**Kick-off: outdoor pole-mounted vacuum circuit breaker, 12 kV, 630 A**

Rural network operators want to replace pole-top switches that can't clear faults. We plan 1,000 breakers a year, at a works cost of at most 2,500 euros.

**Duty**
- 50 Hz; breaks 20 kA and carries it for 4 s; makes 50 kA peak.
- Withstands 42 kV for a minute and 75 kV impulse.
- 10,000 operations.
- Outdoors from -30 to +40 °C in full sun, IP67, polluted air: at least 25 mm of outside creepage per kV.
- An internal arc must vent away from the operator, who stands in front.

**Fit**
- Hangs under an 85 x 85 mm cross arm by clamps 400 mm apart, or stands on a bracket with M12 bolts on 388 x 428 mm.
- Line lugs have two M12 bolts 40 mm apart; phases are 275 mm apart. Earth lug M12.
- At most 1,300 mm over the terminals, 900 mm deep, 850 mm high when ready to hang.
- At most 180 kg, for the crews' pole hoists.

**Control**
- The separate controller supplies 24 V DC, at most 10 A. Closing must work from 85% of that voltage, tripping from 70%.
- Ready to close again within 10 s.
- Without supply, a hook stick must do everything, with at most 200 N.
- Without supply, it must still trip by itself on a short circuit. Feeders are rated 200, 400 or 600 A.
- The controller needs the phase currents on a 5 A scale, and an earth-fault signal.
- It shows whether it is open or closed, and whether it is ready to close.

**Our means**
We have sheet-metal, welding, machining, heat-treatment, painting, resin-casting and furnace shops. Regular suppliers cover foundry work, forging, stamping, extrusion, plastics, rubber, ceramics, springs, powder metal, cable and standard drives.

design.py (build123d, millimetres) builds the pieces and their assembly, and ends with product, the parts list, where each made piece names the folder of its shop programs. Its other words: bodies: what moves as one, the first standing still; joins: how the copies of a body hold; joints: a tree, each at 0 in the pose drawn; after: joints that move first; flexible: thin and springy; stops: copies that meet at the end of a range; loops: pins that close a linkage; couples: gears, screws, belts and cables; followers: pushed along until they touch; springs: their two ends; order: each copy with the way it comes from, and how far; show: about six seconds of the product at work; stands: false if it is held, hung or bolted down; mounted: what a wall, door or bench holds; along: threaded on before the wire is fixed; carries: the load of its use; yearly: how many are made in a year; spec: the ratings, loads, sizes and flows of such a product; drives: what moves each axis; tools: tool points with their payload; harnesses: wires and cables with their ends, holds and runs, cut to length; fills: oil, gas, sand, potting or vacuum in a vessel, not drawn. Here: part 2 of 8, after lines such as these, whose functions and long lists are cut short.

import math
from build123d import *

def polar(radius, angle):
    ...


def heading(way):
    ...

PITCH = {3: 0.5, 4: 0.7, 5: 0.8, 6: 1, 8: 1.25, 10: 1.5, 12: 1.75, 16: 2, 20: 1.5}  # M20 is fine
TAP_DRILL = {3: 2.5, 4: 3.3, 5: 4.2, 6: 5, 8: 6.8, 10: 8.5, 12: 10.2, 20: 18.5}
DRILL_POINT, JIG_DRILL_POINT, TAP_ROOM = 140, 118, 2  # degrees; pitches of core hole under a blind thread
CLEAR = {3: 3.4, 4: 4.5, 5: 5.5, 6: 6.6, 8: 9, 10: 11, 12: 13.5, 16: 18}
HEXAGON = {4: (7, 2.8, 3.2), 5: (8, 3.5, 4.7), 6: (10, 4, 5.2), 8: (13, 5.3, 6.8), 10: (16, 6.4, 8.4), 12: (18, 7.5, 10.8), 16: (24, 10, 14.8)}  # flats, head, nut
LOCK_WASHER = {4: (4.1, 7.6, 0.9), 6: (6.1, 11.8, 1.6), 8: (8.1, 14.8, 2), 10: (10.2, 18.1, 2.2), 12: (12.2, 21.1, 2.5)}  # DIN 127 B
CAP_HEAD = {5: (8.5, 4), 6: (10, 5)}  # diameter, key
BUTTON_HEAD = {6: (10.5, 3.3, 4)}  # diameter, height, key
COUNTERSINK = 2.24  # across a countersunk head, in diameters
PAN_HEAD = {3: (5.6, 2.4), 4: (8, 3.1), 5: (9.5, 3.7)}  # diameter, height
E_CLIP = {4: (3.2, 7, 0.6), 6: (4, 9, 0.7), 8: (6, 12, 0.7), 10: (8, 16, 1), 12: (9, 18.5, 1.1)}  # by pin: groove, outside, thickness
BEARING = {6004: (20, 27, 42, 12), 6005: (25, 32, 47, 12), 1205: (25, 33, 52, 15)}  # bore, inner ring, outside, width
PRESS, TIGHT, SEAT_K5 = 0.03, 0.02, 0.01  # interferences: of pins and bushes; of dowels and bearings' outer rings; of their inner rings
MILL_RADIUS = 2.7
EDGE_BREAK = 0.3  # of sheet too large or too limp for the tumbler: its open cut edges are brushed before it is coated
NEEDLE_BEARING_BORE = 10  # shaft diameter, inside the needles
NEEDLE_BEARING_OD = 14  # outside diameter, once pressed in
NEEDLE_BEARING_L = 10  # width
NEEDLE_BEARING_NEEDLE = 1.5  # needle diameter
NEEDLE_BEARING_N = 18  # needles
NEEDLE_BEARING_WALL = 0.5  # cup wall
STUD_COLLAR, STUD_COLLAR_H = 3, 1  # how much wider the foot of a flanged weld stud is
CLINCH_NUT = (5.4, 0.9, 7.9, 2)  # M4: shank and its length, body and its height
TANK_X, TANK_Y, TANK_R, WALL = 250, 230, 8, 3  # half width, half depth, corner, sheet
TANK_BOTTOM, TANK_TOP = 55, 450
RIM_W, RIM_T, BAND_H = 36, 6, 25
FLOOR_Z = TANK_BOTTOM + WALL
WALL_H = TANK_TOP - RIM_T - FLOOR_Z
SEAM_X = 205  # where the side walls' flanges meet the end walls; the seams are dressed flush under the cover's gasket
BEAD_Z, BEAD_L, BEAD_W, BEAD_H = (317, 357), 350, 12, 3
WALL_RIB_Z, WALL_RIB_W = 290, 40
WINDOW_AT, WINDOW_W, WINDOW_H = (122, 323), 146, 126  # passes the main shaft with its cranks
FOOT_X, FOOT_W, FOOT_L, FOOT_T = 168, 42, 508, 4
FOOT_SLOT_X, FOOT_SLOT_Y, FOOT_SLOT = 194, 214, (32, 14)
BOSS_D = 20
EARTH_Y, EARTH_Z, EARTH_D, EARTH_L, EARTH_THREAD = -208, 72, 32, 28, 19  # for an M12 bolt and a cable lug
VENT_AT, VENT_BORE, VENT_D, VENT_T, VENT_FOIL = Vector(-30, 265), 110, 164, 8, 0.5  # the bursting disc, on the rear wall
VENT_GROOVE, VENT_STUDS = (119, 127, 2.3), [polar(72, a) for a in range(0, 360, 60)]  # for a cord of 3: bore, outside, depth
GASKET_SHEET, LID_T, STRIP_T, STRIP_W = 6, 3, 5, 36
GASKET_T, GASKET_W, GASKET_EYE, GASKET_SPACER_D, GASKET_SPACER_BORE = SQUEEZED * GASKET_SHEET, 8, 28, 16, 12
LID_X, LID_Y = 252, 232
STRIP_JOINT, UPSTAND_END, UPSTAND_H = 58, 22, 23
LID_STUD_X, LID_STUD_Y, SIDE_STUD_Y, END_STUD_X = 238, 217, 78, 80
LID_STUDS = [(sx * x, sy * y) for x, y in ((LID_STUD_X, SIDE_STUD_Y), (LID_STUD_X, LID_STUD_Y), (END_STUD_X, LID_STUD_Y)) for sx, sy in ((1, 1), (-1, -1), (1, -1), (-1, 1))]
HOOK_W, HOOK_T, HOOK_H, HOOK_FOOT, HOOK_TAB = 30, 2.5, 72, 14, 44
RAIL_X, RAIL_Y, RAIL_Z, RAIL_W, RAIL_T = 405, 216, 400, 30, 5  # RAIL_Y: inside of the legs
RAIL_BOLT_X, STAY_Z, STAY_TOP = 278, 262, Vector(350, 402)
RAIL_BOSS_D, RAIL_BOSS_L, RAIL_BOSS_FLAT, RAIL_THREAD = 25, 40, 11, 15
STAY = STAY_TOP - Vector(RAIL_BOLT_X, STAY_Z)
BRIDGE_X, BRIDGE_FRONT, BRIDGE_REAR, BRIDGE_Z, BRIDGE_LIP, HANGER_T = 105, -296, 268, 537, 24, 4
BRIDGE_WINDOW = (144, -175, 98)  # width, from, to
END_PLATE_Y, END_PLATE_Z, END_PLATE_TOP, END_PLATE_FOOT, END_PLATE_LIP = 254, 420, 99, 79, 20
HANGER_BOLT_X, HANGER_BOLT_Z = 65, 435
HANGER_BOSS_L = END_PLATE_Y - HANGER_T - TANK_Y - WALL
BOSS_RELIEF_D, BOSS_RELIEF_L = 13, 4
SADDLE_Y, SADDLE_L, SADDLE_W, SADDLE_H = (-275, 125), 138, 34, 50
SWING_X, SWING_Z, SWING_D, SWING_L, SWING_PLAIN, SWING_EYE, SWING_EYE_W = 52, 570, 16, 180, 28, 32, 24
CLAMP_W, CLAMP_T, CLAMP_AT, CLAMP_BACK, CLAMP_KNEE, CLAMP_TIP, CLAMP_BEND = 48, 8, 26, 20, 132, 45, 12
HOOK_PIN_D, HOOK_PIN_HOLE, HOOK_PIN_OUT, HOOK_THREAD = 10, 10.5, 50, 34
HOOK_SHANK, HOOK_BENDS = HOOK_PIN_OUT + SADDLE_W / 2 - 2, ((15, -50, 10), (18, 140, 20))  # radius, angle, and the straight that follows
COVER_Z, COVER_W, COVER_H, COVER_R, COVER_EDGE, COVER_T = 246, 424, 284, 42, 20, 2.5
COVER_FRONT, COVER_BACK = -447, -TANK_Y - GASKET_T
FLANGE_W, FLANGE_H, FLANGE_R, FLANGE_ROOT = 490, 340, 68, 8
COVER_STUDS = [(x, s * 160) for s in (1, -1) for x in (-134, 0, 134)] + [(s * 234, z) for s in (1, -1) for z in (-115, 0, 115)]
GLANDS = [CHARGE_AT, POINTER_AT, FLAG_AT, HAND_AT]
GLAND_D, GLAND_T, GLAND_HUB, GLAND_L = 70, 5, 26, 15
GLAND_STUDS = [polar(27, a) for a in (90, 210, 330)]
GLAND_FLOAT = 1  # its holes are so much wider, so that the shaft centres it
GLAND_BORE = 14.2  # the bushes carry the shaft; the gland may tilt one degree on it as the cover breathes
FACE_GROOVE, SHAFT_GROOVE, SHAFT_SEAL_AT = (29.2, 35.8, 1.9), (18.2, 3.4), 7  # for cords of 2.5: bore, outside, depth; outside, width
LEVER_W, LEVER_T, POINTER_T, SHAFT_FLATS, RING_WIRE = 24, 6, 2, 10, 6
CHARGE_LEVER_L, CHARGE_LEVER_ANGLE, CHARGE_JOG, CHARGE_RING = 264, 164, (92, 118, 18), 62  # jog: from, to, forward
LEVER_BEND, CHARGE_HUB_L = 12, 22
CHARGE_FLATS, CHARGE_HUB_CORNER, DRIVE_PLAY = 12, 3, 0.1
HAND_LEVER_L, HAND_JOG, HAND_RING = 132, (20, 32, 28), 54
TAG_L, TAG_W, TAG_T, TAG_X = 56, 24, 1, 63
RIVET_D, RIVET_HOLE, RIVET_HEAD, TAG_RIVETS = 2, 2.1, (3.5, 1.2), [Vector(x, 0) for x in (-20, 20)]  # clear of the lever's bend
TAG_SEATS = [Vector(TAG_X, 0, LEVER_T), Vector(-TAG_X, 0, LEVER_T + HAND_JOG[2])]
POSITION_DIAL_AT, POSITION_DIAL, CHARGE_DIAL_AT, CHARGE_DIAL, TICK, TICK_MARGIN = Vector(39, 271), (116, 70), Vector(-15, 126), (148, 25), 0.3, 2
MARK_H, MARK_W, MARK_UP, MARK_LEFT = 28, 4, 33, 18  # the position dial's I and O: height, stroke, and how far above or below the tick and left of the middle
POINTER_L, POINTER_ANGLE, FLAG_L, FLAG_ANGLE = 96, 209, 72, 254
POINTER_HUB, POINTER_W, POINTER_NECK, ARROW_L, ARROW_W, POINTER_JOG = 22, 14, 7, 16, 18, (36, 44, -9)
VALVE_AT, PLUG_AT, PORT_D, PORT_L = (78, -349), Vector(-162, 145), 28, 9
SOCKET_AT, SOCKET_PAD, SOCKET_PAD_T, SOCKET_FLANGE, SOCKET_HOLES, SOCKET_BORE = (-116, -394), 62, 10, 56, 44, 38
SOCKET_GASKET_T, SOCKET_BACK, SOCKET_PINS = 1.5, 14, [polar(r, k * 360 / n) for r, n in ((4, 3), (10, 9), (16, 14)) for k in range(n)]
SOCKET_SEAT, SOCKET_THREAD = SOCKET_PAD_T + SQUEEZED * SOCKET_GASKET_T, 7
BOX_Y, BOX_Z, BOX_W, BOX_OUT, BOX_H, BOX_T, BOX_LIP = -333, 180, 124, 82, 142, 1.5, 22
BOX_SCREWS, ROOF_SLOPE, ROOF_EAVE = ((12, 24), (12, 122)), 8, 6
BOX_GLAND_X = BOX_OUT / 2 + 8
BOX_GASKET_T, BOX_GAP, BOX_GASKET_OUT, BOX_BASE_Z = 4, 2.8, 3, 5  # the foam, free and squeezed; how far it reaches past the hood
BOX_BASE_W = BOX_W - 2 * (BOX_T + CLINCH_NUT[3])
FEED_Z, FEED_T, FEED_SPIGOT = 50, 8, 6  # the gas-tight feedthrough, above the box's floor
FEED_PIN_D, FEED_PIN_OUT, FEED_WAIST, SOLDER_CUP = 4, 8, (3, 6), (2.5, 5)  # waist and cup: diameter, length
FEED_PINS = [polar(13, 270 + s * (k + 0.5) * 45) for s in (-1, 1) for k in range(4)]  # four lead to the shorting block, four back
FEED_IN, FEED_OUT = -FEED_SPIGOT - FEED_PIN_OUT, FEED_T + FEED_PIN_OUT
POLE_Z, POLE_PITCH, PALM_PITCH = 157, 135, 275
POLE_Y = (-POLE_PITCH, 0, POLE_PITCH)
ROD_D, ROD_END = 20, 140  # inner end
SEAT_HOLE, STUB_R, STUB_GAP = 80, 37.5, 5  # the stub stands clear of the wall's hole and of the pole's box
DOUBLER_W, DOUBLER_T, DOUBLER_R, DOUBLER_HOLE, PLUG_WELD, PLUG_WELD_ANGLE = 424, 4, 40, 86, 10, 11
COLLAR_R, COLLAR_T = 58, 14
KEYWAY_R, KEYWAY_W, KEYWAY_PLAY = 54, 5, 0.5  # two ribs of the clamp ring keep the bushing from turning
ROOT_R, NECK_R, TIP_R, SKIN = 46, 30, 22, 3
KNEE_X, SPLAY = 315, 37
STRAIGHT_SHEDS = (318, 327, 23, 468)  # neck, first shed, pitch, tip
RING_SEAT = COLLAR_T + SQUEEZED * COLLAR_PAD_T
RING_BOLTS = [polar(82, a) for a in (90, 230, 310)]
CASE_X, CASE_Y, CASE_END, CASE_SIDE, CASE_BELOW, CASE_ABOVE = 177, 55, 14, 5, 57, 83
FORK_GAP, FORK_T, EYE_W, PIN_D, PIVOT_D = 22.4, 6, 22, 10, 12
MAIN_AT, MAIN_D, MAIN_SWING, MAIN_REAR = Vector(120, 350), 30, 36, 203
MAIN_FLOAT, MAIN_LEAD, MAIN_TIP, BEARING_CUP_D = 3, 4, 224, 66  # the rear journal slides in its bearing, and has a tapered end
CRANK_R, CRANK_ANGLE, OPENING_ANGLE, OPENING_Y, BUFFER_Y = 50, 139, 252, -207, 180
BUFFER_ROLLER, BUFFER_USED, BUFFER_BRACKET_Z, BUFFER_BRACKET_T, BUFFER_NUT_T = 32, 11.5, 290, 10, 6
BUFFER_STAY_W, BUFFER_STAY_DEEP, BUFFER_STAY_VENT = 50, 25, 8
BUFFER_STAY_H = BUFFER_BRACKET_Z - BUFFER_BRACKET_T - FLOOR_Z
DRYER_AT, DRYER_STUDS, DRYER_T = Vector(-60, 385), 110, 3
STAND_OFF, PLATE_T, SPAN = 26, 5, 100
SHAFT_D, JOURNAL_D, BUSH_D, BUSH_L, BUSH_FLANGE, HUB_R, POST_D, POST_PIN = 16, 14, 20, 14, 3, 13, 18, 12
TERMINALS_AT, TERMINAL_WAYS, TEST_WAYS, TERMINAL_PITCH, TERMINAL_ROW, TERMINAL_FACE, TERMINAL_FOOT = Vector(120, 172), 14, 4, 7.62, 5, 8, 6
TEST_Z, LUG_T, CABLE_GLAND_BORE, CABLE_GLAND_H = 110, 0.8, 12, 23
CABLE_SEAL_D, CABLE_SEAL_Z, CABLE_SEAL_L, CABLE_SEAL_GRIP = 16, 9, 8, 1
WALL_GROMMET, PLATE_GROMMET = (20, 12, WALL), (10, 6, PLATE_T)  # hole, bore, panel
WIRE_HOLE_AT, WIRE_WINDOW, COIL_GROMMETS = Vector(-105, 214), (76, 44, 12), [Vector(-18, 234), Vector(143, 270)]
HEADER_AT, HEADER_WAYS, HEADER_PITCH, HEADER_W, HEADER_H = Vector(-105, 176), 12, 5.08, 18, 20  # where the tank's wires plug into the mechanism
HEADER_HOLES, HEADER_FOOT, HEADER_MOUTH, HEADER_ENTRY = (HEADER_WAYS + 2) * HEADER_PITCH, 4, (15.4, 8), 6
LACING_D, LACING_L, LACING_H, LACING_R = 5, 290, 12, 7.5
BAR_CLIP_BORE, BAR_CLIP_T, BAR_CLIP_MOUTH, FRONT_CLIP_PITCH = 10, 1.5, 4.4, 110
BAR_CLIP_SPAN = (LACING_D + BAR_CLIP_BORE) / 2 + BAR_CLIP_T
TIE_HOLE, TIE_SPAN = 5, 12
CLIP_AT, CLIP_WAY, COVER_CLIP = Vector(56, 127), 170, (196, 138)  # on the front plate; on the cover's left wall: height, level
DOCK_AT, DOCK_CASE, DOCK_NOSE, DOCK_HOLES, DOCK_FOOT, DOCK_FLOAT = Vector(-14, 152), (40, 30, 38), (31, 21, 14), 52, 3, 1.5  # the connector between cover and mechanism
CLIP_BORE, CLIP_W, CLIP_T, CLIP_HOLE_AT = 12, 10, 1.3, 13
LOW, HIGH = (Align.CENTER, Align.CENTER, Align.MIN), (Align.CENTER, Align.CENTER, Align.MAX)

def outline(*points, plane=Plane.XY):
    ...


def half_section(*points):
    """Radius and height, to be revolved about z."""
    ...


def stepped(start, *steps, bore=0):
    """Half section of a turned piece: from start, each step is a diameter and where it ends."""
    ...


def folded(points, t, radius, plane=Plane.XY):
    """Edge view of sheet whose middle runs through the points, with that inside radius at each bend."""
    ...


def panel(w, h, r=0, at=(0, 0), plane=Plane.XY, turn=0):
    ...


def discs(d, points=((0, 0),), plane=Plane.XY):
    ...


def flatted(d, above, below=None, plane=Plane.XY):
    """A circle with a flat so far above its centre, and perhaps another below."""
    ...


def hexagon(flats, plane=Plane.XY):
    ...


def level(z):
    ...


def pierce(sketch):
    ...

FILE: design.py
def drill(d, points=((0, 0),), plane=Plane.XY, depth=None):
    """Holes square to the plane: through, or so deep along its normal."""
    if depth is None:
        pierce(discs(d, points, plane))
    else:
        extrude(discs(d, points, plane), depth, mode=Mode.SUBTRACT)


def tap(d, depth, points=((0, 0),), z=0):
    """Blind threads from the face at z, upward or, with a negative depth, downward; the core hole goes on."""
    drill(d, points, level(z), depth)
    drill(TAP_DRILL[d], points, level(z), depth + math.copysign(TAP_ROOM * PITCH[d], depth))


def rims(piece, *spots):
    """The round edges, each given by its diameter and height."""
    return piece.edges().filter_by(GeomType.CIRCLE).filter_by(lambda e: any(abs(2 * e.radius - d) + abs(e.arc_center.Z - z) < 1e-3 for d, z in spots))


def cross_hole(d, z, angle=0, base=0):
    """Base is the level at which the piece's own z starts."""
    drill(d, plane=Plane((0, 0, z - base), z_dir=polar(1, angle)))


def mill_corners(piece):
    """Rounds the inside corners of a plate's outline."""
    def hollow(edge):
        return sum(piece.part.is_inside(edge.center() + polar(0.2, a)) for a in range(5, 360, 20)) > 10

    fillet(piece.edges().filter_by(Axis.Z).filter_by(hollow), MILL_RADIUS)


def deburred(blank, t):
    """Sheet with its cut edges broken on both sides, but for those of its round holes."""
    def narrow(face):
        return 2 * face.area < t * face.outer_wire().length

    with BuildPart() as sheet:
        add(blank)
        cut, skin = (sheet.faces().filter_by(narrow, reverse=reverse).edges() for reverse in (False, True))
        chamfer([edge for edge in cut if edge in skin and not edge.is_closed], EDGE_BREAK)
    return sheet.part


def raise_plate(sketch, t):
    extrude(sketch, t, dir=(0, 0, 1))


# ---- Standard parts
def hexagon_blank(flats, height):
    extrude(hexagon(flats), height)
    r, c = flats / 2, flats * 0.06
    revolve(half_section((0, 0), (r, 0), (1.2 * r, c), (1.2 * r, height - c), (r, height), (0, height)), Axis.Z, mode=Mode.INTERSECT)


def make_bolt(d, length):
    with BuildPart() as bolt:
        hexagon_blank(*HEXAGON[d][:2])
        Cylinder(d / 2, length, align=HIGH)
    return bolt.part


def make_nut(d, height=None):
    with BuildPart() as nut:
        hexagon_blank(HEXAGON[d][0], height or HEXAGON[d][2])
        drill(d)
    return nut.part


def make_ring(bore, outside, length):
    with BuildPart() as ring:
        revolve(stepped(0, (outside, length), bore=bore), Axis.Z)
    return ring.part


def make_cap_screw(d, length):
    head, key = CAP_HEAD[d]
    with BuildPart() as screw:
        revolve(stepped(-length, (d, 0), (head, d)), Axis.Z)
        extrude(hexagon(key, level(d)), -0.55 * d, mode=Mode.SUBTRACT)
    return screw.part


def make_button_screw(d, length):
    head, high, key = BUTTON_HEAD[d]
    with BuildPart() as screw:
        revolve(stepped(-length, (d, 0), (head, high)), Axis.Z)
        fillet(rims(screw, (head, high)), 0.85 * high)
        extrude(hexagon(key, level(high)), -0.6 * high, mode=Mode.SUBTRACT)
    return screw.part


def make_pan_screw(d, length):
    head, high = PAN_HEAD[d]
    with BuildPart() as screw:
        revolve(stepped(-length, (d, 0), (head, high)), Axis.Z)
        fillet(screw.edges().filter_by(GeomType.CIRCLE).sort_by(Axis.Z)[-1], high / 2)
        for turn in (0, 90):
            extrude(panel(d, d / 5, plane=level(high), turn=turn), -high / 2, mode=Mode.SUBTRACT)
    return screw.part


def make_countersunk_screw(d, length):
    with BuildPart() as screw:
        revolve(half_section((0, 0), (COUNTERSINK * d / 2, 0), (d / 2, (1 - COUNTERSINK) * d / 2), (d / 2, -length), (0, -length)), Axis.Z)
        extrude(hexagon(0.625 * d), -0.4 * d, mode=Mode.SUBTRACT)
    return screw.part


def make_rod(d, length):
    """A weld stud or a dowel."""
    with BuildPart() as rod:
        revolve(stepped(0, (d, length)), Axis.Z)
        chamfer(rod.edges().sort_by(Axis.Z)[-1], d / 12)
    return rod.part


def make_flanged_stud(d, length):
    with BuildPart() as stud:
        revolve(stepped(0, (d + STUD_COLLAR, STUD_COLLAR_H), (d, length)), Axis.Z)
        chamfer(stud.edges().sort_by(Axis.Z)[-1], d / 12)
    return stud.part


def stud_holes(d, points, wider=0):
    drill(CLEAR[d] + wider, points)
    drill(d + STUD_COLLAR + 1 + wider, points, depth=STUD_COLLAR_H + 0.5)


def make_clinch_nut():
    shank, sunk, body, high = CLINCH_NUT
    with BuildPart() as nut:
        revolve(stepped(-sunk, (shank, 0), (body, high), bore=4), Axis.Z)
    return nut.part


def make_set_screw(d, length):
    with BuildPart() as screw:
        Cylinder(d / 2, length, align=HIGH)
        extrude(hexagon(d / 2), -d / 2, mode=Mode.SUBTRACT)
    return screw.part


def make_spring_pin(d, length):
    with BuildPart() as pin:
        revolve(stepped(-length / 2, (d + PRESS, length / 2), bore=0.6 * d), Axis.Z)
    return pin.part


def make_lock_washer(d):
    """Pressed flat."""
    bore, outside, t = LOCK_WASHER[d]
    with BuildPart() as washer:
        revolve(stepped(0, (outside, t), bore=bore), Axis.Z)
        pierce(panel(outside, 0.3, at=(outside / 2, 0)))
    return washer.part


def make_e_clip(pin):
    groove, outside, t = E_CLIP[pin]
    with BuildPart() as clip:
        revolve(stepped(0, (outside, t), bore=groove), Axis.Z)
        pierce(panel(outside, 0.8 * groove, at=(outside / 2, 0)))
    return clip.part


def make_o_ring(bore, cord):
    with BuildPart() as ring:
        Torus((bore + cord) / 2, cord / 2)
    return ring.part


def make_needle_bearing_cup():
    with BuildPart() as cup:
        Cylinder(NEEDLE_BEARING_OD / 2, NEEDLE_BEARING_L)
        fillet(cup.edges().filter_by(GeomType.CIRCLE), 0.8 * NEEDLE_BEARING_WALL)  # drawn and rolled over
        Cylinder(NEEDLE_BEARING_OD / 2 - NEEDLE_BEARING_WALL, NEEDLE_BEARING_L - 2 * NEEDLE_BEARING_WALL, mode=Mode.SUBTRACT)
        Cylinder(NEEDLE_BEARING_BORE / 2 + 0.2 * NEEDLE_BEARING_NEEDLE, NEEDLE_BEARING_L, mode=Mode.SUBTRACT)  # the lips keep the cage in
    return Pos(0, 0, NEEDLE_BEARING_L / 2) * cup.part


def make_needle_bearing_needles():
    middle, room = (NEEDLE_BEARING_BORE + NEEDLE_BEARING_NEEDLE) / 2, NEEDLE_BEARING_L - 2 * NEEDLE_BEARING_WALL
    with BuildPart() as needles:
        Cylinder(middle + 0.25 * NEEDLE_BEARING_NEEDLE, room - 0.2)  # the cage
        Cylinder(middle - 0.2 * NEEDLE_BEARING_NEEDLE, room, mode=Mode.SUBTRACT)
        with PolarLocations(middle, NEEDLE_BEARING_N):
            Cylinder(NEEDLE_BEARING_NEEDLE / 2 - 0.01, room - 0.4 * NEEDLE_BEARING_NEEDLE - 0.6)
    return Pos(0, 0, NEEDLE_BEARING_L / 2) * needles.part


def make_key(w, h, length):
    with BuildPart() as key:
        extrude(panel(length, w, w / 2, plane=Plane.YZ, turn=90), h)
    return key.part


def make_cable_gland(thread):
    """M20 x 1.5, the thread toward -z."""
    with BuildPart() as gland:
        hexagon_blank(24, 5)
        revolve(stepped(-thread, (20, 0), (19, 9)), Axis.Z)
        extrude(hexagon(22, level(9)), 9)
        revolve(half_section((0, 18), (10.5, 18), (8, CABLE_GLAND_H), (0, CABLE_GLAND_H)), Axis.Z)
        drill(CABLE_GLAND_BORE)
        drill(CABLE_SEAL_D, plane=level(CABLE_SEAL_Z), depth=CABLE_SEAL_L)
    return gland.part


def make_gland_plug():
    """The cable gland's seal grips it until a cable takes its place"""
    with BuildPart() as plug:
        revolve(stepped(2, (CABLE_GLAND_BORE, CABLE_GLAND_H), (CABLE_GLAND_BORE + 3, CABLE_GLAND_H + 2)), Axis.Z)
    return plug.part


def make_gland_nut():
    with BuildPart() as nut:
        hexagon_blank(24, 4)
        drill(20)
    return nut.part


# ---- Tank
def cut_floor():
    with BuildPart() as floor:
        extrude(panel(2 * TANK_X, 2 * TANK_Y, TANK_R), WALL)
    return floor.part


def make_floor():
    """Its upper edge lies in the walls' seam."""
    blank = cut_floor()
    with BuildPart() as floor:
        add(blank)
        chamfer(floor.edges().group_by(Axis.Z)[0], EDGE_BREAK)
    return floor.part


def make_side_wall():
    """The outer face lies on x = 0, the lower edge on z = 0."""
    x, y = -WALL / 2, TANK_Y - WALL / 2
    with BuildPart() as wall:
        raise_plate(folded([(SEAM_X - TANK_X, -y), (x, -y), (x, y), (SEAM_X - TANK_X, y)], WALL, TANK_R - WALL), WALL_H)
        for z in BEAD_Z:
            for face, mode in ((0, Mode.ADD), (-WALL, Mode.SUBTRACT)):
                foot = panel(BEAD_L + 2 * BEAD_H, BEAD_W + 2 * BEAD_H, BEAD_W / 2 + BEAD_H, (0, z - FLOOR_Z), Plane.YZ.offset(face))
                extrude(foot, BEAD_H, taper=45, mode=mode)
        drill(SEAT_HOLE, [(y, POLE_Z - FLOOR_Z) for y in POLE_Y], Plane.YZ)
    return wall.part


def make_wall_doubler():
    """Plug welded behind a side wall, beside each ring boss: it keeps the bushings' seats flat"""
    plugs = [Vector(y, 0) + bolt.rotate(Axis.Z, s * PLUG_WELD_ANGLE + (0 if y else 180)) for y in POLE_Y for bolt in RING_BOLTS for s in (1, -1)]
    with BuildPart() as doubler:
        extrude(panel(DOUBLER_W, 2 * (POLE_Z - FLOOR_Z), DOUBLER_R), DOUBLER_T)
        drill(DOUBLER_HOLE, [(y, 0) for y in POLE_Y])
        drill(PLUG_WELD, plugs)
    return doubler.part


def make_wall_rib():
    """Welded on edge inside a side wall, at x = 0: at 0.2 bar the bushings' rods move 0.2 at most in their sockets"""
    with BuildPart() as rib:
        extrude(panel(WALL_RIB_W, 2 * (TANK_Y - WALL), at=(-WALL_RIB_W / 2, 0)), WALL)
        chamfer(rib.edges().filter_by(Axis.Z).group_by(Axis.X)[-1], TANK_R - WALL)
    return rib.part


def make_rear_wall():
    with BuildPart() as wall:
        extrude(panel(2 * SEAM_X, WALL_H, at=(0, WALL_H / 2)), WALL)
        drill(VENT_BORE, [VENT_AT - Vector(0, FLOOR_Z)])
    return wall.part


def make_bursting_disc():
    """A scored foil, welded into its flange: it vents an internal arc to the rear, away from the operator"""
    with BuildPart() as disc:
        revolve(stepped(0, (VENT_D, VENT_T), bore=VENT_BORE), Axis.Z)
        chamfer(rims(disc, (VENT_D, VENT_T), (VENT_BORE, VENT_T)), 1)
        extrude(discs(VENT_BORE, plane=level(VENT_T / 2)), VENT_FOIL)
        revolve(stepped(0, VENT_GROOVE[1:], bore=VENT_GROOVE[0]), Axis.Z, mode=Mode.SUBTRACT)
        stud_holes(6, VENT_STUDS)
    return disc.part


def make_front_wall():
    with BuildPart() as wall:
        extrude(panel(2 * SEAM_X, WALL_H, at=(0, WALL_H / 2)), WALL)
        pierce(panel(WINDOW_W, WINDOW_H, 15, (WINDOW_AT[0], WINDOW_AT[1] - FLOOR_Z)))
        drill(WALL_GROMMET[0], [WIRE_HOLE_AT - Vector(0, FLOOR_Z)])
    return wall.part


def make_rim_flange():
    with BuildPart() as rim:
        extrude(panel(2 * TANK_X, 2 * TANK_Y, TANK_R), RIM_T)
        pierce(panel(2 * (TANK_X - RIM_W), 2 * (TANK_Y - RIM_W), TANK_R))
    return rim.part


def bent_rim_band():
    x, y = TANK_X + WALL / 2, TANK_Y + WALL / 2
    with BuildPart() as band:
        raise_plate(folded([(0, -y), (x, -y), (x, y), (0, y)], WALL, TANK_R), BAND_H)
    return band.part


def make_rim_band():
    return deburred(bent_rim_band(), WALL)


def bent_foot():
    """A channel, its back on x = 0."""
    m = FOOT_T / 2
    with BuildPart() as foot:
        extrude(folded([(FOOT_W, m), (m, m), (m, TANK_BOTTOM - m), (FOOT_W, TANK_BOTTOM - m)], FOOT_T, 5, Plane.XZ), FOOT_L / 2, both=True)
        for y in (-FOOT_SLOT_Y, FOOT_SLOT_Y):
            extrude(panel(*FOOT_SLOT, FOOT_SLOT[1] / 2, (FOOT_SLOT_X - FOOT_X, y), turn=90), FOOT_T, mode=Mode.SUBTRACT)
    return foot.part


def make_foot():
    return deburred(bent_foot(), FOOT_T)


def weld_boss(thread_d, d, length):
    """Tapped through; the wall that it stands on shuts the hole."""
    with BuildPart() as boss:
        revolve(stepped(0, (d, length), bore=thread_d), Axis.Z)
        chamfer(rims(boss, (d, length)), 0.8)
    return boss.part


def make_ring_boss():
    return weld_boss(10, BOSS_D, RING_SEAT)


def make_wall_boss():
    return weld_boss(10, BOSS_D, STAND_OFF)


def make_earth_boss():
    """Solid at its foot and welded all round, to wall and floor, for the earth fault current; its face is left bare."""
    with BuildPart() as boss:
        revolve(stepped(0, (EARTH_D, EARTH_L)), Axis.Z)
        chamfer(rims(boss, (EARTH_D, EARTH_L)), 0.8)
        tap(12, -EARTH_THREAD, z=EARTH_L)
    return boss.part


def make_hanger_boss():
    """The relief keeps the thread from the seam, and takes the tap's lead."""
    blank = weld_boss(12, BOSS_D, HANGER_BOSS_L)
    with BuildPart() as boss:
        add(blank)
        drill(BOSS_RELIEF_D, depth=BOSS_RELIEF_L)
    return boss.part


def make_rail_boss():
    with BuildPart() as boss:
        revolve(stepped(0, (RAIL_BOSS_D, RAIL_BOSS_L)), Axis.Z)
        chamfer(rims(boss, (RAIL_BOSS_D, RAIL_BOSS_L)), 1)
        pierce(panel(RAIL_BOSS_D, 4, at=(0, RAIL_BOSS_FLAT + 2)))
        for d, depth in ((10, RAIL_THREAD), (TAP_DRILL[10], RAIL_THREAD + TAP_ROOM * PITCH[10])):
            drill(d, [(0, RAIL_BOLT_X - TANK_X)], Plane.XZ.offset(-RAIL_BOSS_FLAT), depth)
    return boss.part


def make_bearing_cup():
    """Welded inside the rear wall; its self-aligning bearing follows the wall as that breathes"""
    outside, width = BEARING[1205][2:]
    seat = TANK_Y - WALL - MAIN_REAR - width
    with BuildPart() as cup:
        revolve(stepped(0, (BEARING_CUP_D, seat + width), bore=outside - 6), Axis.Z)
        drill(outside - TIGHT, plane=level(seat), depth=width)
        chamfer(rims(cup, (BEARING_CUP_D, seat + width), (outside - TIGHT, seat + width)), 0.8)
    return cup.part


def make_buffer_bracket():
    """Welded inside the rear wall, tapped M20 x 1.5"""
    reach = TANK_Y - WALL - BUFFER_Y
    with BuildPart() as bracket:
        raise_plate(outline((-18, -20), (18, -20), (30, reach), (-30, reach)), BUFFER_BRACKET_T)
        drill(20)
    return bracket.part


def make_buffer_stay():
    """A channel with its edges on the rear wall, at y = 0: it takes the buffer's blow down to the floor. The hole vents it"""
    x, y = (BUFFER_STAY_W - WALL) / 2, WALL / 2 - BUFFER_STAY_DEEP
    with BuildPart() as stay:
        raise_plate(folded([(-x, 0), (-x, y), (x, y), (x, 0)], WALL, WALL), BUFFER_STAY_H)
        drill(BUFFER_STAY_VENT, [(0, BUFFER_STAY_H / 4)], Plane.XZ)
    return stay.part


def make_spring_post():
    """Welded inside the front wall, necked for the opening spring's hook"""
    neck = TANK_Y - WALL + OPENING_Y
    with BuildPart() as post:
        revolve(stepped(0, (POST_D, neck - 3), (PIN_D, neck + 3), (POST_D, neck + 7)), Axis.Z)
        chamfer(rims(post, (POST_D, neck + 7)), 1.5)
    return post.part


def make_dryer():
    """Molecular sieve in a perforated holder"""
    with BuildPart() as dryer:
        extrude(panel(DRYER_STUDS + 20, 50, 4), DRYER_T)
        extrude(panel(DRYER_STUDS - 24, 50, 4), 22)
        stud_holes(6, [(s * DRYER_STUDS / 2, 0) for s in (1, -1)])
    return dryer.part


# ---- Lid
def stud_gasket(studs, corner):
    """A narrow band along the studs, with an eye round each stud's spacer"""
    w, h = (2 * max(axis) for axis in zip(*studs))
    with BuildPart() as gasket:
        extrude(panel(w + GASKET_W, h + GASKET_W, corner + GASKET_W), GASKET_SHEET)
        pierce(panel(w - GASKET_W, h - GASKET_W, corner))
        extrude(discs(GASKET_EYE, studs), GASKET_SHEET)
        drill(GASKET_SPACER_D + 0.5, studs)
    return gasket.part


def make_lid_gasket():
    return stud_gasket(LID_STUDS, GASKET_W / 2)


def make_gasket_spacer():
    """It stands round the stud's foot, between faces that are masked from the paint: it sets the gasket's squeeze, and earths the lid or the cover"""
    return make_ring(GASKET_SPACER_BORE, GASKET_SPACER_D, GASKET_T)


def cut_lid():
    with BuildPart() as lid:
        extrude(panel(2 * LID_X, 2 * LID_Y, TANK_R), LID_T)
        drill(CLEAR[8], LID_STUDS)
    return lid.part


def make_lid():
    return deburred(cut_lid(), LID_T)


def make_lid_angle():
    m, outer = STRIP_T / 2, LID_X - LID_STUD_X
    inner = outer - STRIP_W + m
    with BuildPart() as angle:
        extrude(folded([(outer, m), (inner, m), (inner, UPSTAND_H)], STRIP_T, STRIP_T, Plane.XZ.offset(LID_Y)), LID_Y + STRIP_JOINT - 1, dir=(0, 1, 0))
        pierce(panel(3 * STRIP_T + 2, 100, at=(inner, UPSTAND_END + 50)))
        drill(CLEAR[8], [(0, -SIDE_STUD_Y), (0, -LID_STUD_Y)])
    return angle.part


def make_side_strip():
    start = STRIP_JOINT + 1
    with BuildPart() as strip:
        extrude(panel(STRIP_W, LID_Y - start, 4, (LID_X - STRIP_W / 2 - LID_STUD_X, (LID_Y + start) / 2)), STRIP_T)
        drill(CLEAR[8], [(0, SIDE_STUD_Y), (0, LID_STUD_Y)])
    return strip.part


def make_end_strip():
    with BuildPart() as strip:
        extrude(panel(2 * (LID_X - STRIP_W) - 2, STRIP_W, 2, (0, LID_Y - STRIP_W / 2 - LID_STUD_Y)), STRIP_T)
        chamfer(strip.edges().group_by(Axis.Z)[-1], EDGE_BREAK)
        drill(CLEAR[8], [(s * END_STUD_X, 0) for s in (1, -1)])
    return strip.part


def make_relief_hook():
    m = HOOK_T / 2
    with BuildPart() as hook:
        extrude(folded([(HOOK_FOOT, m), (-HOOK_FOOT, m), (-HOOK_FOOT, HOOK_H - m), (-HOOK_FOOT - HOOK_TAB, HOOK_H - m)], HOOK_T, HOOK_T, Plane.XZ), HOOK_W / 2, both=True)
        drill(CLEAR[8])
    return hook.part


# ---- Carrying rails
def bent_rail():
    """The bolts' axis is y."""
    x, y = RAIL_X - RAIL_BOLT_X - RAIL_T / 2, RAIL_Y + RAIL_T / 2
    with BuildPart() as rail:
        extrude(folded([(-16, -y), (x, -y), (x, y), (-16, y)], RAIL_T, 5), RAIL_W / 2, both=True)
        drill(CLEAR[10], plane=Plane.XZ)
    return rail.part


def make_rail():
    return deburred(bent_rail(), RAIL_T)


def make_stay():
    with BuildPart() as stay:
        extrude(panel(STAY.length + 14, RAIL_W, 3, (STAY.length / 2 - 7, 0)), RAIL_T)
        drill(CLEAR[10])
    return stay.part


# ---- Hanger
def bent_bridge():
    """The top lies on z = 0."""
    x, z = BRIDGE_X - HANGER_T / 2, -HANGER_T / 2
    wide, start, end = BRIDGE_WINDOW
    with BuildPart() as bridge:
        extrude(folded([(-x, -BRIDGE_LIP), (-x, z), (x, z), (x, -BRIDGE_LIP)], HANGER_T, HANGER_T, Plane.XZ.offset(-BRIDGE_FRONT)), BRIDGE_REAR - BRIDGE_FRONT, dir=(0, 1, 0))
        pierce(panel(wide, end - start, 12, (0, (start + end) / 2)))
    return bridge.part


def make_bridge():
    return deburred(bent_bridge(), HANGER_T)


def make_end_plate():
    """A trapezium with its slanted edges turned toward the tank; the outer face lies on z = 0, the lower edge on y = 0."""
    high, m = BRIDGE_Z - HANGER_T - END_PLATE_Z, HANGER_T / 2
    edge = Vector(END_PLATE_TOP - END_PLATE_FOOT, high)
    across = polar(1, heading(edge) - 90)
    bend = Vector(END_PLATE_FOOT - HANGER_T, 0)
    with BuildPart() as plate:
        extrude(outline((0, 0), bend, bend + edge, (0, high)), HANGER_T, dir=(0, 0, -1))
        lip = Plane(bend + edge.normalized() * 2, x_dir=across, z_dir=-edge)
        extrude(folded([(-1, -m), (3 * m, -m), (3 * m, -END_PLATE_LIP)], HANGER_T, HANGER_T, lip), edge.length - 16, dir=edge.normalized())
        mirror(about=Plane.YZ)
        drill(CLEAR[12], [(s * HANGER_BOLT_X, HANGER_BOLT_Z - END_PLATE_Z) for s in (1, -1)])
    return plate.part


def make_saddle():
    y, m = (SADDLE_W - HANGER_T) / 2, HANGER_T / 2
    with BuildPart() as saddle:
        extrude(folded([(-y, SADDLE_H), (-y, m), (y, m), (y, SADDLE_H)], HANGER_T, HANGER_T, Plane.YZ), SADDLE_L / 2, both=True)
        fillet(saddle.edges().filter_by(Axis.Y).group_by(Axis.Z)[-1], 10)
        drill(HOOK_PIN_HOLE, [(s * SWING_X, SWING_Z - BRIDGE_Z) for s in (1, -1)], Plane.XZ)
    return saddle.part


def eye_forging(d, length, eye, width):
    """The shank along z, the eye about y."""
    with BuildPart() as forging:
        Sphere(eye / 2, rotation=(90, 0, -90))
        Box(eye + 2, width, eye + 2, mode=Mode.INTERSECT)
        revolve(half_section((0, 0), (d / 2, 0), (d / 2, length - 2), (d / 2 - 1.5, length - 0.7), (0, length)), Axis.Z)
    return forging.part


def eye_bolt(forging, hole):
    with BuildPart() as bolt:
        add(forging)
        drill(hole, plane=Plane.XZ)
    return bolt.part


def swing_forging():
    return eye_forging(SWING_D, SWING_L, SWING_EYE, SWING_EYE_W)


def make_swing_bolt():
    return eye_bolt(swing_forging(), HOOK_PIN_HOLE)


def make_hook_pin():
    """A swing bolt's pivot along x: threaded M10 at one end, bent into a lifting hook at the other. Tempered to 900 MPa, one hook yields at 3 kN."""
    with BuildPart() as pin:
        with BuildLine() as path:
            straight = Line((-HOOK_PIN_OUT, 0), (HOOK_SHANK - HOOK_PIN_OUT, 0))
            for radius, angle, length in HOOK_BENDS:
                bow = JernArc(straight @ 1, straight % 1, radius, angle)
                straight = Line(bow @ 1, bow @ 1 + (bow % 1) * length)
        sweep(discs(HOOK_PIN_D, plane=Plane.YZ.offset(-HOOK_PIN_OUT)), path.line)
    return pin.part


def make_clamp_plate():
    """One bolt passes the hole, the other swings into the fork."""
    knee = Vector(CLAMP_KNEE, CLAMP_T / 2)
    with BuildPart() as plate:
        extrude(folded([(-CLAMP_BACK, knee.Y), knee, knee + polar(CLAMP_TIP, CLAMP_BEND)], CLAMP_T, 12, Plane.XZ), CLAMP_W / 2, both=True)
        drill(17)
        pierce(panel(120, CLEAR[16], CLEAR[16] / 2, (2 * SWING_X + 60 - CLEAR[16] / 2, 0)))
    return plate.part


# ---- Mechanism cover and controls
def on_cover(at):
    return at - Vector(0, COVER_Z)


def make_cover_gasket():
    band = stud_gasket(COVER_STUDS, COVER_R + 2 * GASKET_W)
    with BuildPart() as gasket:
        add(band)
        extrude(panel(FLANGE_W, FLANGE_H, FLANGE_R), GASKET_SHEET, mode=Mode.INTERSECT)
    return gasket.part


def cover_form(inset):
    """The cover's outer face as a solid, or with inset its inner face: the punch."""
    with BuildPart() as form:
        extrude(panel(FLANGE_W + 20, FLANGE_H + 20, plane=level(COVER_T - inset)), -10)
        extrude(panel(COVER_W - 2 * inset, COVER_H - 2 * inset, COVER_R - inset), COVER_BACK - COVER_FRONT - inset)
        fillet(form.edges().group_by(Axis.Z)[-1], COVER_EDGE - inset)
        fillet(form.faces().filter_by(Axis.Z).sort_by(Axis.Z)[1].inner_wires()[0].edges(), FLANGE_ROOT + inset)
    return form.part


def cover_holes():
    """Diameter, place on the outer face, and the way out."""
    face = Vector(0, 0, COVER_BACK - COVER_FRONT)
    return [*((CLEAR[8], (x, y, COVER_T), (0, 0, 1)) for x, y in COVER_STUDS),
            *((JOURNAL_D + 4, face + on_cover(at), (0, 0, 1)) for at in GLANDS),
            (CLEAR[8], face + on_cover(PLUG_AT), (0, 0, 1)),
            (CLEAR[8], (VALVE_AT[0], COVER_H / 2, COVER_BACK - VALVE_AT[1]), (0, 1, 0)),
            (SOCKET_BORE, (SOCKET_AT[0], -COVER_H / 2, COVER_BACK - SOCKET_AT[1]), (0, -1, 0)),
            (SOCKET_BORE, (-COVER_W / 2, BOX_Z + FEED_Z - COVER_Z, COVER_BACK - BOX_Y), (-1, 0, 0))]


def make_cover():
    """Deep drawn along z from the flange's seat."""
    with BuildPart() as cover:
        add(cover_form(0))
        add(cover_form(COVER_T), mode=Mode.SUBTRACT)
        extrude(panel(FLANGE_W, FLANGE_H, FLANGE_R), COVER_BACK - COVER_FRONT, mode=Mode.INTERSECT)
        chamfer([edge for flange in cover.faces().filter_by(Axis.Z).sort_by(Axis.Z)[:2] for edge in flange.outer_wire().edges()], EDGE_BREAK)
        for d, at, way in cover_holes():
            extrude(discs(d, plane=Plane(at, z_dir=way)), 4 * COVER_T, both=True, mode=Mode.SUBTRACT)
    return cover.part


def make_port_boss():
    return weld_boss(8, PORT_D, PORT_L)


def make_fill_valve():
    with BuildPart() as valve:
        hexagon_blank(15, 4)
        revolve(stepped(-PORT_L, (8, 0), (13, 9)), Axis.Z)
        fillet(valve.edges().filter_by(GeomType.CIRCLE).sort_by(Axis.Z)[-1], 2)
        drill(3, depth=-PORT_L)
    return valve.part


def socket_screws():
    return [(sx * SOCKET_HOLES / 2, sy * SOCKET_HOLES / 2) for sx in (1, -1) for sy in (1, -1)]


def make_socket_pad():
    """Its threads are blind, so that no gas passes along the screws."""
    with BuildPart() as pad:
        extrude(panel(SOCKET_PAD, SOCKET_PAD, 6), SOCKET_PAD_T)
        drill(SOCKET_BORE)
        tap(4, -SOCKET_THREAD, socket_screws(), SOCKET_PAD_T)
    return pad.part


def make_socket_gasket():
    with BuildPart() as gasket:
        extrude(panel(SOCKET_FLANGE, SOCKET_FLANGE, 6), SOCKET_GASKET_T)
        drill(SOCKET_BORE)
        drill(CLEAR[4], socket_screws())
    return gasket.part


def make_socket():
    with BuildPart() as socket:
        extrude(panel(SOCKET_FLANGE, SOCKET_FLANGE, 6), 4)
        revolve(stepped(-SOCKET_BACK, (SOCKET_BORE - 1, 0), (44, 8), (48, 20)), Axis.Z)
        drill(40, plane=level(20), depth=-14)
        extrude(discs(1.6, SOCKET_PINS, level(6)), 9)
        drill(CLEAR[4], socket_screws())
    return socket.part


def make_feed_pin():
    """Its waist locks it in the resin; each end is a solder cup"""
    (waist, waist_l), (cup, cup_l), middle = FEED_WAIST, SOLDER_CUP, (FEED_IN + FEED_OUT) / 2
    with BuildPart() as pin:
        revolve(stepped(FEED_IN, (FEED_PIN_D, middle - waist_l / 2), (waist, middle + waist_l / 2), (FEED_PIN_D, FEED_OUT)), Axis.Z)
        drill(cup, plane=level(FEED_IN), depth=cup_l)
        drill(cup, plane=level(FEED_OUT), depth=-cup_l)
    return pin.part


def make_feedthrough():
    """Takes the transformers' currents out of the gas into the wiring box, and back; its flange is the control socket's"""
    pin = make_feed_pin()
    with BuildPart() as plate:
        extrude(panel(SOCKET_FLANGE, SOCKET_FLANGE, 6), FEED_T)
        fillet(plate.edges().group_by(Axis.Z)[-1], 1)
        extrude(discs(SOCKET_BORE - 1), -FEED_SPIGOT)
        fillet(rims(plate, (SOCKET_BORE - 1, -FEED_SPIGOT)), 1)
        drill(CLEAR[4], socket_screws())
        with Locations(*FEED_PINS):
            add(pin, mode=Mode.SUBTRACT)
    return plate.part


def make_gland():
    """One O-ring seals on the cover, one on the shaft."""
    with BuildPart() as gland:
        revolve(stepped(0, (GLAND_D, GLAND_T), (GLAND_HUB, GLAND_L), bore=GLAND_BORE), Axis.Z)
        chamfer(rims(gland, (GLAND_D, GLAND_T), (GLAND_BORE, 0)), 1)
        chamfer(rims(gland, (GLAND_HUB, GLAND_L)), 0.5)
        revolve(stepped(0, FACE_GROOVE[1:], bore=FACE_GROOVE[0]), Axis.Z, mode=Mode.SUBTRACT)
        extrude(discs(SHAFT_GROOVE[0], plane=level(GLAND_L - SHAFT_SEAL_AT)), SHAFT_GROOVE[1] / 2, both=True, mode=Mode.SUBTRACT)
        stud_holes(6, GLAND_STUDS, GLAND_FLOAT)
    return gland.part


def drive_hole():
    flat = (SHAFT_FLATS + DRIVE_PLAY) / 2
    pierce(flatted(JOURNAL_D + DRIVE_PLAY, flat, flat))


def make_charging_hub():
    """Welded behind the charging lever; its broached hole takes the shaft's flats."""
    with BuildPart() as hub:
        revolve(stepped(0, (LEVER_W, CHARGE_HUB_L)), Axis.Z)
        chamfer(rims(hub, (LEVER_W, 0)), 0.8)
        pierce(panel(JOURNAL_D + DRIVE_PLAY, CHARGE_FLATS + DRIVE_PLAY, CHARGE_HUB_CORNER))
    return hub.part


def make_charging_lever():
    start, end, forward = CHARGE_JOG
    m, tip = LEVER_T / 2, CHARGE_LEVER_L - CHARGE_RING / 2 + 3
    with BuildPart() as lever:
        extrude(folded([(0, m), (start, m), (end, m + forward), (tip, m + forward)], LEVER_T, LEVER_BEND, Plane.XZ), LEVER_W / 2, both=True)
        extrude(discs(LEVER_W), LEVER_T)
        drill(CHARGE_RING, [(CHARGE_LEVER_L, 0)])
        drill(CLEAR[8])
    return lever.part

def make_hand_lever():
    """The opening arm steps forward to pass the charge pointer."""
    start, end, forward = HAND_JOG
    m, tip = LEVER_T / 2, HAND_LEVER_L - HAND_RING / 2 + 3
    with BuildPart() as lever:
        extrude(folded([(tip, m), (-start, m), (-end, m + forward), (-tip, m + forward)], LEVER_T, LEVER_BEND, Plane.XZ), LEVER_W / 2, both=True)
        drill(HAND_RING, [(s * HAND_LEVER_L, 0) for s in (1, -1)])
        drill(RIVET_HOLE, [(seat.X + at.X, at.Y) for seat in TAG_SEATS for at in TAG_RIVETS])
        pierce(panel(SHAFT_FLATS + DRIVE_PLAY, SHAFT_FLATS + DRIVE_PLAY))
    return lever.part


def make_charging_ring():
    return make_o_ring(CHARGE_RING - 2 * RING_WIRE, RING_WIRE)


def make_hand_ring():
    return make_o_ring(HAND_RING - 2 * RING_WIRE, RING_WIRE)


def make_tag():
    with BuildPart() as tag:
        extrude(panel(TAG_L, TAG_W, 1), TAG_T)
        drill(RIVET_HOLE, TAG_RIVETS)
    return tag.part


def make_tag_rivet():
    """As set, with a head at each end."""
    (across_head, high), grip = RIVET_HEAD, TAG_T + LEVER_T
    with BuildPart() as rivet:
        with BuildSketch(Plane.XZ):
            with BuildLine():
                dome = TangentArc((0, high), (across_head / 2, 0), tangent=(1, 0))
                Polyline(dome @ 1, (RIVET_D / 2, 0), (RIVET_D / 2, -grip / 2), (0, -grip / 2), dome @ 0)
            make_face()
        revolve(axis=Axis.Z)
        mirror(about=level(-grip / 2))
    return rivet.part


def dial(length, width):
    """Its pointer is read by the side of the engraved tick on which it stands."""
    with BuildPart() as plate:
        extrude(panel(length, width, 1), TAG_T)
        chamfer(plate.edges().group_by(Axis.Z)[-1], EDGE_BREAK)
        extrude(panel(TICK, width - 2 * TICK_MARGIN, plane=level(TAG_T)), -TICK, mode=Mode.SUBTRACT)
    return plate.part


def make_position_dial():
    """An I above the tick stands for closed, an O below it for open, both filled with black enamel; x points up on the cover."""
    blank, ring = dial(*POSITION_DIAL), make_ring(MARK_H - 2 * MARK_W, MARK_H, TICK)
    with BuildPart() as plate:
        add(blank)
        extrude(panel(MARK_H, MARK_W, at=(MARK_UP, MARK_LEFT), plane=level(TAG_T)), -TICK, mode=Mode.SUBTRACT)
        with Locations((-MARK_UP, MARK_LEFT, TAG_T - TICK)):
            add(ring, mode=Mode.SUBTRACT)
    return plate.part


def make_charge_dial():
    return dial(*CHARGE_DIAL)


def make_position_pointer(length=POINTER_L):
    """Past the gland it steps back toward the cover."""
    (start, end, forward), m = POINTER_JOG, POINTER_T / 2
    widths = [(0, POINTER_HUB), (start - 3, POINTER_W), (end + 3, POINTER_W), (length - ARROW_L, POINTER_NECK), (length - ARROW_L, ARROW_W)]
    with BuildPart() as pointer:
        extrude(folded([(0, m), (start, m), (end, m + forward), (length, m + forward)], POINTER_T, POINTER_T, Plane.XZ), POINTER_HUB, both=True)
        extrude(outline(*[(x, -w / 2) for x, w in widths], (length, 0), *[(x, w / 2) for x, w in widths[::-1]]), length, both=True, mode=Mode.INTERSECT)
        extrude(discs(POINTER_HUB), POINTER_T)
        drive_hole()
    return pointer.part


def make_charge_pointer():
    return make_position_pointer(FLAG_L)


def make_box_base():
    """The wiring box's back, on x = 0, with two lips folded toward +x; the hood bears on the nuts that stand out of them."""
    y, m = (BOX_BASE_W - BOX_T) / 2, BOX_T / 2
    with BuildPart() as base:
        raise_plate(folded([(BOX_LIP, -y), (m, -y), (m, y), (BOX_LIP, y)], BOX_T, BOX_T, level(BOX_BASE_Z)), BOX_H - BOX_BASE_Z)
        extrude(panel(SOCKET_PAD + 8, SOCKET_PAD + 8, 8, (0, FEED_Z), Plane.YZ), BOX_T, mode=Mode.SUBTRACT)
        drill(CLINCH_NUT[0], BOX_SCREWS, Plane.XZ)
    return base.part


def make_box_floor():
    """Seam welded into the hood, as the roof is onto it: the three are one tight cap"""
    deep = BOX_OUT - BOX_T - BOX_GAP
    with BuildPart() as floor:
        extrude(panel(deep, BOX_W - 2 * BOX_T, at=(BOX_GAP + deep / 2, 0)), BOX_T)
        fillet(floor.edges().filter_by(Axis.Z).group_by(Axis.X)[-1], BOX_T)
        drill(20.3, [(BOX_GLAND_X, 0)])  # gland hole M20
    return floor.part


def make_box_gasket():
    """Closed-cell EPDM, stuck on the cover round the box's back; the cap's edge is pressed into it all round"""
    high = BOX_H + (BOX_OUT - BOX_GAP) * math.tan(math.radians(ROOF_SLOPE)) + BOX_T
    with BuildPart() as gasket:
        extrude(panel(BOX_W + 2 * BOX_GASKET_OUT, high + 2 * BOX_GASKET_OUT, BOX_GASKET_OUT, (0, high / 2)), BOX_GASKET_T)
        pierce(panel(BOX_BASE_W, high - BOX_W + BOX_BASE_W, BOX_T, (0, high / 2)))
    return gasket.part


def roof_plane():
    return Plane((BOX_OUT, 0, BOX_H)).rotated((0, ROOF_SLOPE, 0))


def make_box_hood():
    x, y = BOX_OUT - BOX_T / 2, (BOX_W - BOX_T) / 2
    with BuildPart() as hood:
        raise_plate(folded([(BOX_GAP, -y), (x, -y), (x, y), (BOX_GAP, y)], BOX_T, BOX_T), BOX_H + 20)
        split(bisect_by=roof_plane(), keep=Keep.BOTTOM)
        drill(CLEAR[4], BOX_SCREWS, Plane.XZ)
    return hood.part


def make_box_roof():
    """The underside lies on z = 0, the hood's outer wall at x = 0; a drip edge is folded down."""
    m, slope = BOX_T / 2, (BOX_OUT - BOX_GAP) / math.cos(math.radians(ROOF_SLOPE))
    with BuildPart() as roof:
        extrude(folded([(-slope, m), (ROOF_EAVE + 2, m), (ROOF_EAVE + 2, -8)], BOX_T, BOX_T, Plane.XZ), BOX_W / 2 + ROOF_EAVE, both=True)
    return roof.part


# ---- What holds and joins the wires
def make_terminal_strip(ways, holes):
    with BuildPart() as strip:
        extrude(panel(holes + 10, 20, 2), TERMINAL_FOOT)
        extrude(panel(ways * TERMINAL_PITCH + 0.8, 20), 14)
        with Locations((0, 0, TERMINAL_FACE)):
            with GridLocations(TERMINAL_PITCH, 0, ways, 1):
                Box(TERMINAL_PITCH - 1, 20, 6, align=LOW, mode=Mode.SUBTRACT)
            with GridLocations(TERMINAL_PITCH, 2 * TERMINAL_ROW, ways, 2):
                Cylinder(2.5, 2.5, align=LOW)
        drill(CLEAR[4], pair(Vector(), holes))
    return strip.part


def make_header():
    """The plug goes in from above; each way ends in a screw terminal on the side."""
    with BuildPart() as header:
        extrude(panel(HEADER_HOLES + 8, 10, 2), HEADER_FOOT)
        extrude(panel(HEADER_WAYS * HEADER_PITCH + 3, HEADER_W, 1), HEADER_H)
        extrude(panel(HEADER_WAYS * HEADER_PITCH + 0.4, HEADER_MOUTH[0], plane=level(HEADER_H)), -HEADER_MOUTH[1], mode=Mode.SUBTRACT)
        drill(CLEAR[3], pair(Vector(), HEADER_HOLES))
    return header.part


def make_grommet(hole, bore, t):
    """Its nose is pushed through the panel, which then lies on z = 0."""
    with BuildPart() as grommet:
        revolve(stepped(0, (hole, t), (hole + 5, t + 2)), Axis.Z)
        Cone(hole / 2 - 0.5, hole / 2 + 0.5, 3, align=HIGH)
        drill(bore)
        fillet(rims(grommet, (bore, t + 2), (hole + 5, t + 2)), 1.5)
    return grommet.part


def make_lacing_bar():
    """It stands on its two feet, at z = 0."""
    x = LACING_L / 2
    with BuildPart() as bar:
        with BuildLine(Plane.XZ) as path:
            FilletPolyline((-x, 0), (-x, LACING_H), (x, LACING_H), (x, 0), radius=LACING_R)
        sweep(discs(LACING_D, [(-x, 0)]), path.line)
    return bar.part


def make_cable_clip():
    """A P-clip, shut: the bundle runs along x, and the two tabs lie on z = 0."""
    axis = [(0, CLIP_BORE / 2 + CLIP_T)]
    with BuildPart() as clip:
        extrude(discs(CLIP_BORE + 2 * CLIP_T, axis, Plane.YZ), CLIP_W / 2, both=True)
        extrude(panel(CLIP_W, CLIP_HOLE_AT, at=(0, -CLIP_HOLE_AT / 2)), 2 * CLIP_T)
        extrude(discs(CLIP_W, [(0, -CLIP_HOLE_AT)]), 2 * CLIP_T)
        drill(CLIP_BORE, axis, Plane.YZ)
        drill(CLEAR[4], [(0, -CLIP_HOLE_AT)])
    return clip.part


def make_bar_clip():
    """Its jaws snap over a lacing bar, which runs along x; its eye is shut round the bundle."""
    eyes = ((LACING_D, (0, 0)), (BAR_CLIP_BORE, (0, BAR_CLIP_SPAN)))
    with BuildPart() as clip:
        for d, at in eyes:
            extrude(discs(d + 2 * BAR_CLIP_T, [at], Plane.YZ), CLIP_W / 2, both=True)
        extrude(panel(CLIP_W, LACING_D), BAR_CLIP_SPAN)
        for d, at in eyes:
            drill(d, [at], Plane.YZ)
        extrude(panel(CLIP_W, BAR_CLIP_MOUTH), -LACING_D, mode=Mode.SUBTRACT)
    return clip.part


def clip_screws():
    return [CLIP_AT + polar(CLIP_HOLE_AT, CLIP_WAY - 90)]


def dock_case():
    """Its wires leave by one end."""
    extrude(panel(DOCK_HOLES + 10, 12, 4), DOCK_FOOT)
    extrude(panel(*DOCK_CASE[:2], 3), DOCK_CASE[2])
    drill(CLEAR[4], pair(Vector(), DOCK_HOLES))


def make_dock_socket():
    """Its contacts float, and find those of the plug as the cover slides onto its studs."""
    wide, high, deep = DOCK_NOSE
    with BuildPart() as socket:
        dock_case()
        extrude(panel(wide + 2 * DOCK_FLOAT, high + 2 * DOCK_FLOAT, 2, plane=level(DOCK_CASE[2])), -deep, mode=Mode.SUBTRACT)
    return socket.part


def make_dock_plug():
    with BuildPart() as plug:
        dock_case()
        extrude(panel(*DOCK_NOSE[:2], 3, plane=level(DOCK_CASE[2])), DOCK_NOSE[2])
        chamfer(plug.edges().group_by(Axis.Z)[-1], 2)
    return plug.part


def tie_holes(*ties):
    return [at + polar(s * TIE_SPAN / 2, way + 90) for at, way in ties for s in (1, -1)]


# ---- Bushings: z runs outward from the breaker's middle; the angled ones lean toward +x
def past_knee(distance):
    return Plane((0, 0, KNEE_X)).rotated((0, SPLAY, 0)).offset(distance)


def keyways(plane=Plane.XY):
    with BuildSketch(plane) as sketch:
        with PolarLocations(KEYWAY_R + KEYWAY_W, 2):
            RectangleRounded(2 * KEYWAY_W, KEYWAY_W, 1)
    return sketch.sketch


def bushing_root(end):
    """Ribbed stub inside the tank, collar with its O-ring groove and keyways, and the root outside."""
    stub = CASE_X + STUB_GAP
    revolve(stepped(stub, (2 * STUB_R, TANK_X), (2 * COLLAR_R, TANK_X + COLLAR_T), (2 * ROOT_R, end)), Axis.Z)
    with Locations(*[(0, 0, stub + 8 + 10 * k) for k in range(6)]):
        Torus(STUB_R, 3, mode=Mode.SUBTRACT)
    revolve(stepped(TANK_X, (102, TANK_X + 3.9), bore=88.8), Axis.Z, mode=Mode.SUBTRACT)
    extrude(keyways(level(TANK_X)), COLLAR_T, mode=Mode.SUBTRACT)


def core_section(neck, tip):
    return half_section((0, neck), (NECK_R - SKIN, neck), (TIP_R - SKIN, tip), (0, tip))


def make_straight_bushing():
    neck, _, _, tip = STRAIGHT_SHEDS
    with BuildPart() as bushing:
        bushing_root(neck)
        fillet(bushing.edges().filter_by(GeomType.CIRCLE).sort_by(Axis.Z)[-1], 8)
        revolve(core_section(neck, tip), Axis.Z)
        drill(ROD_D)
    return bushing.part


def bent_rod(end):
    """The angled conductor's round part, to so far past the knee."""
    out = past_knee(end).origin
    with BuildPart() as rod:
        with BuildLine(Plane.XZ) as path:
            FilletPolyline((0, ROD_END), (0, KNEE_X), (out.X, out.Z), radius=50)
        sweep(discs(ROD_D, plane=level(ROD_END)), path.line)
    return rod.part
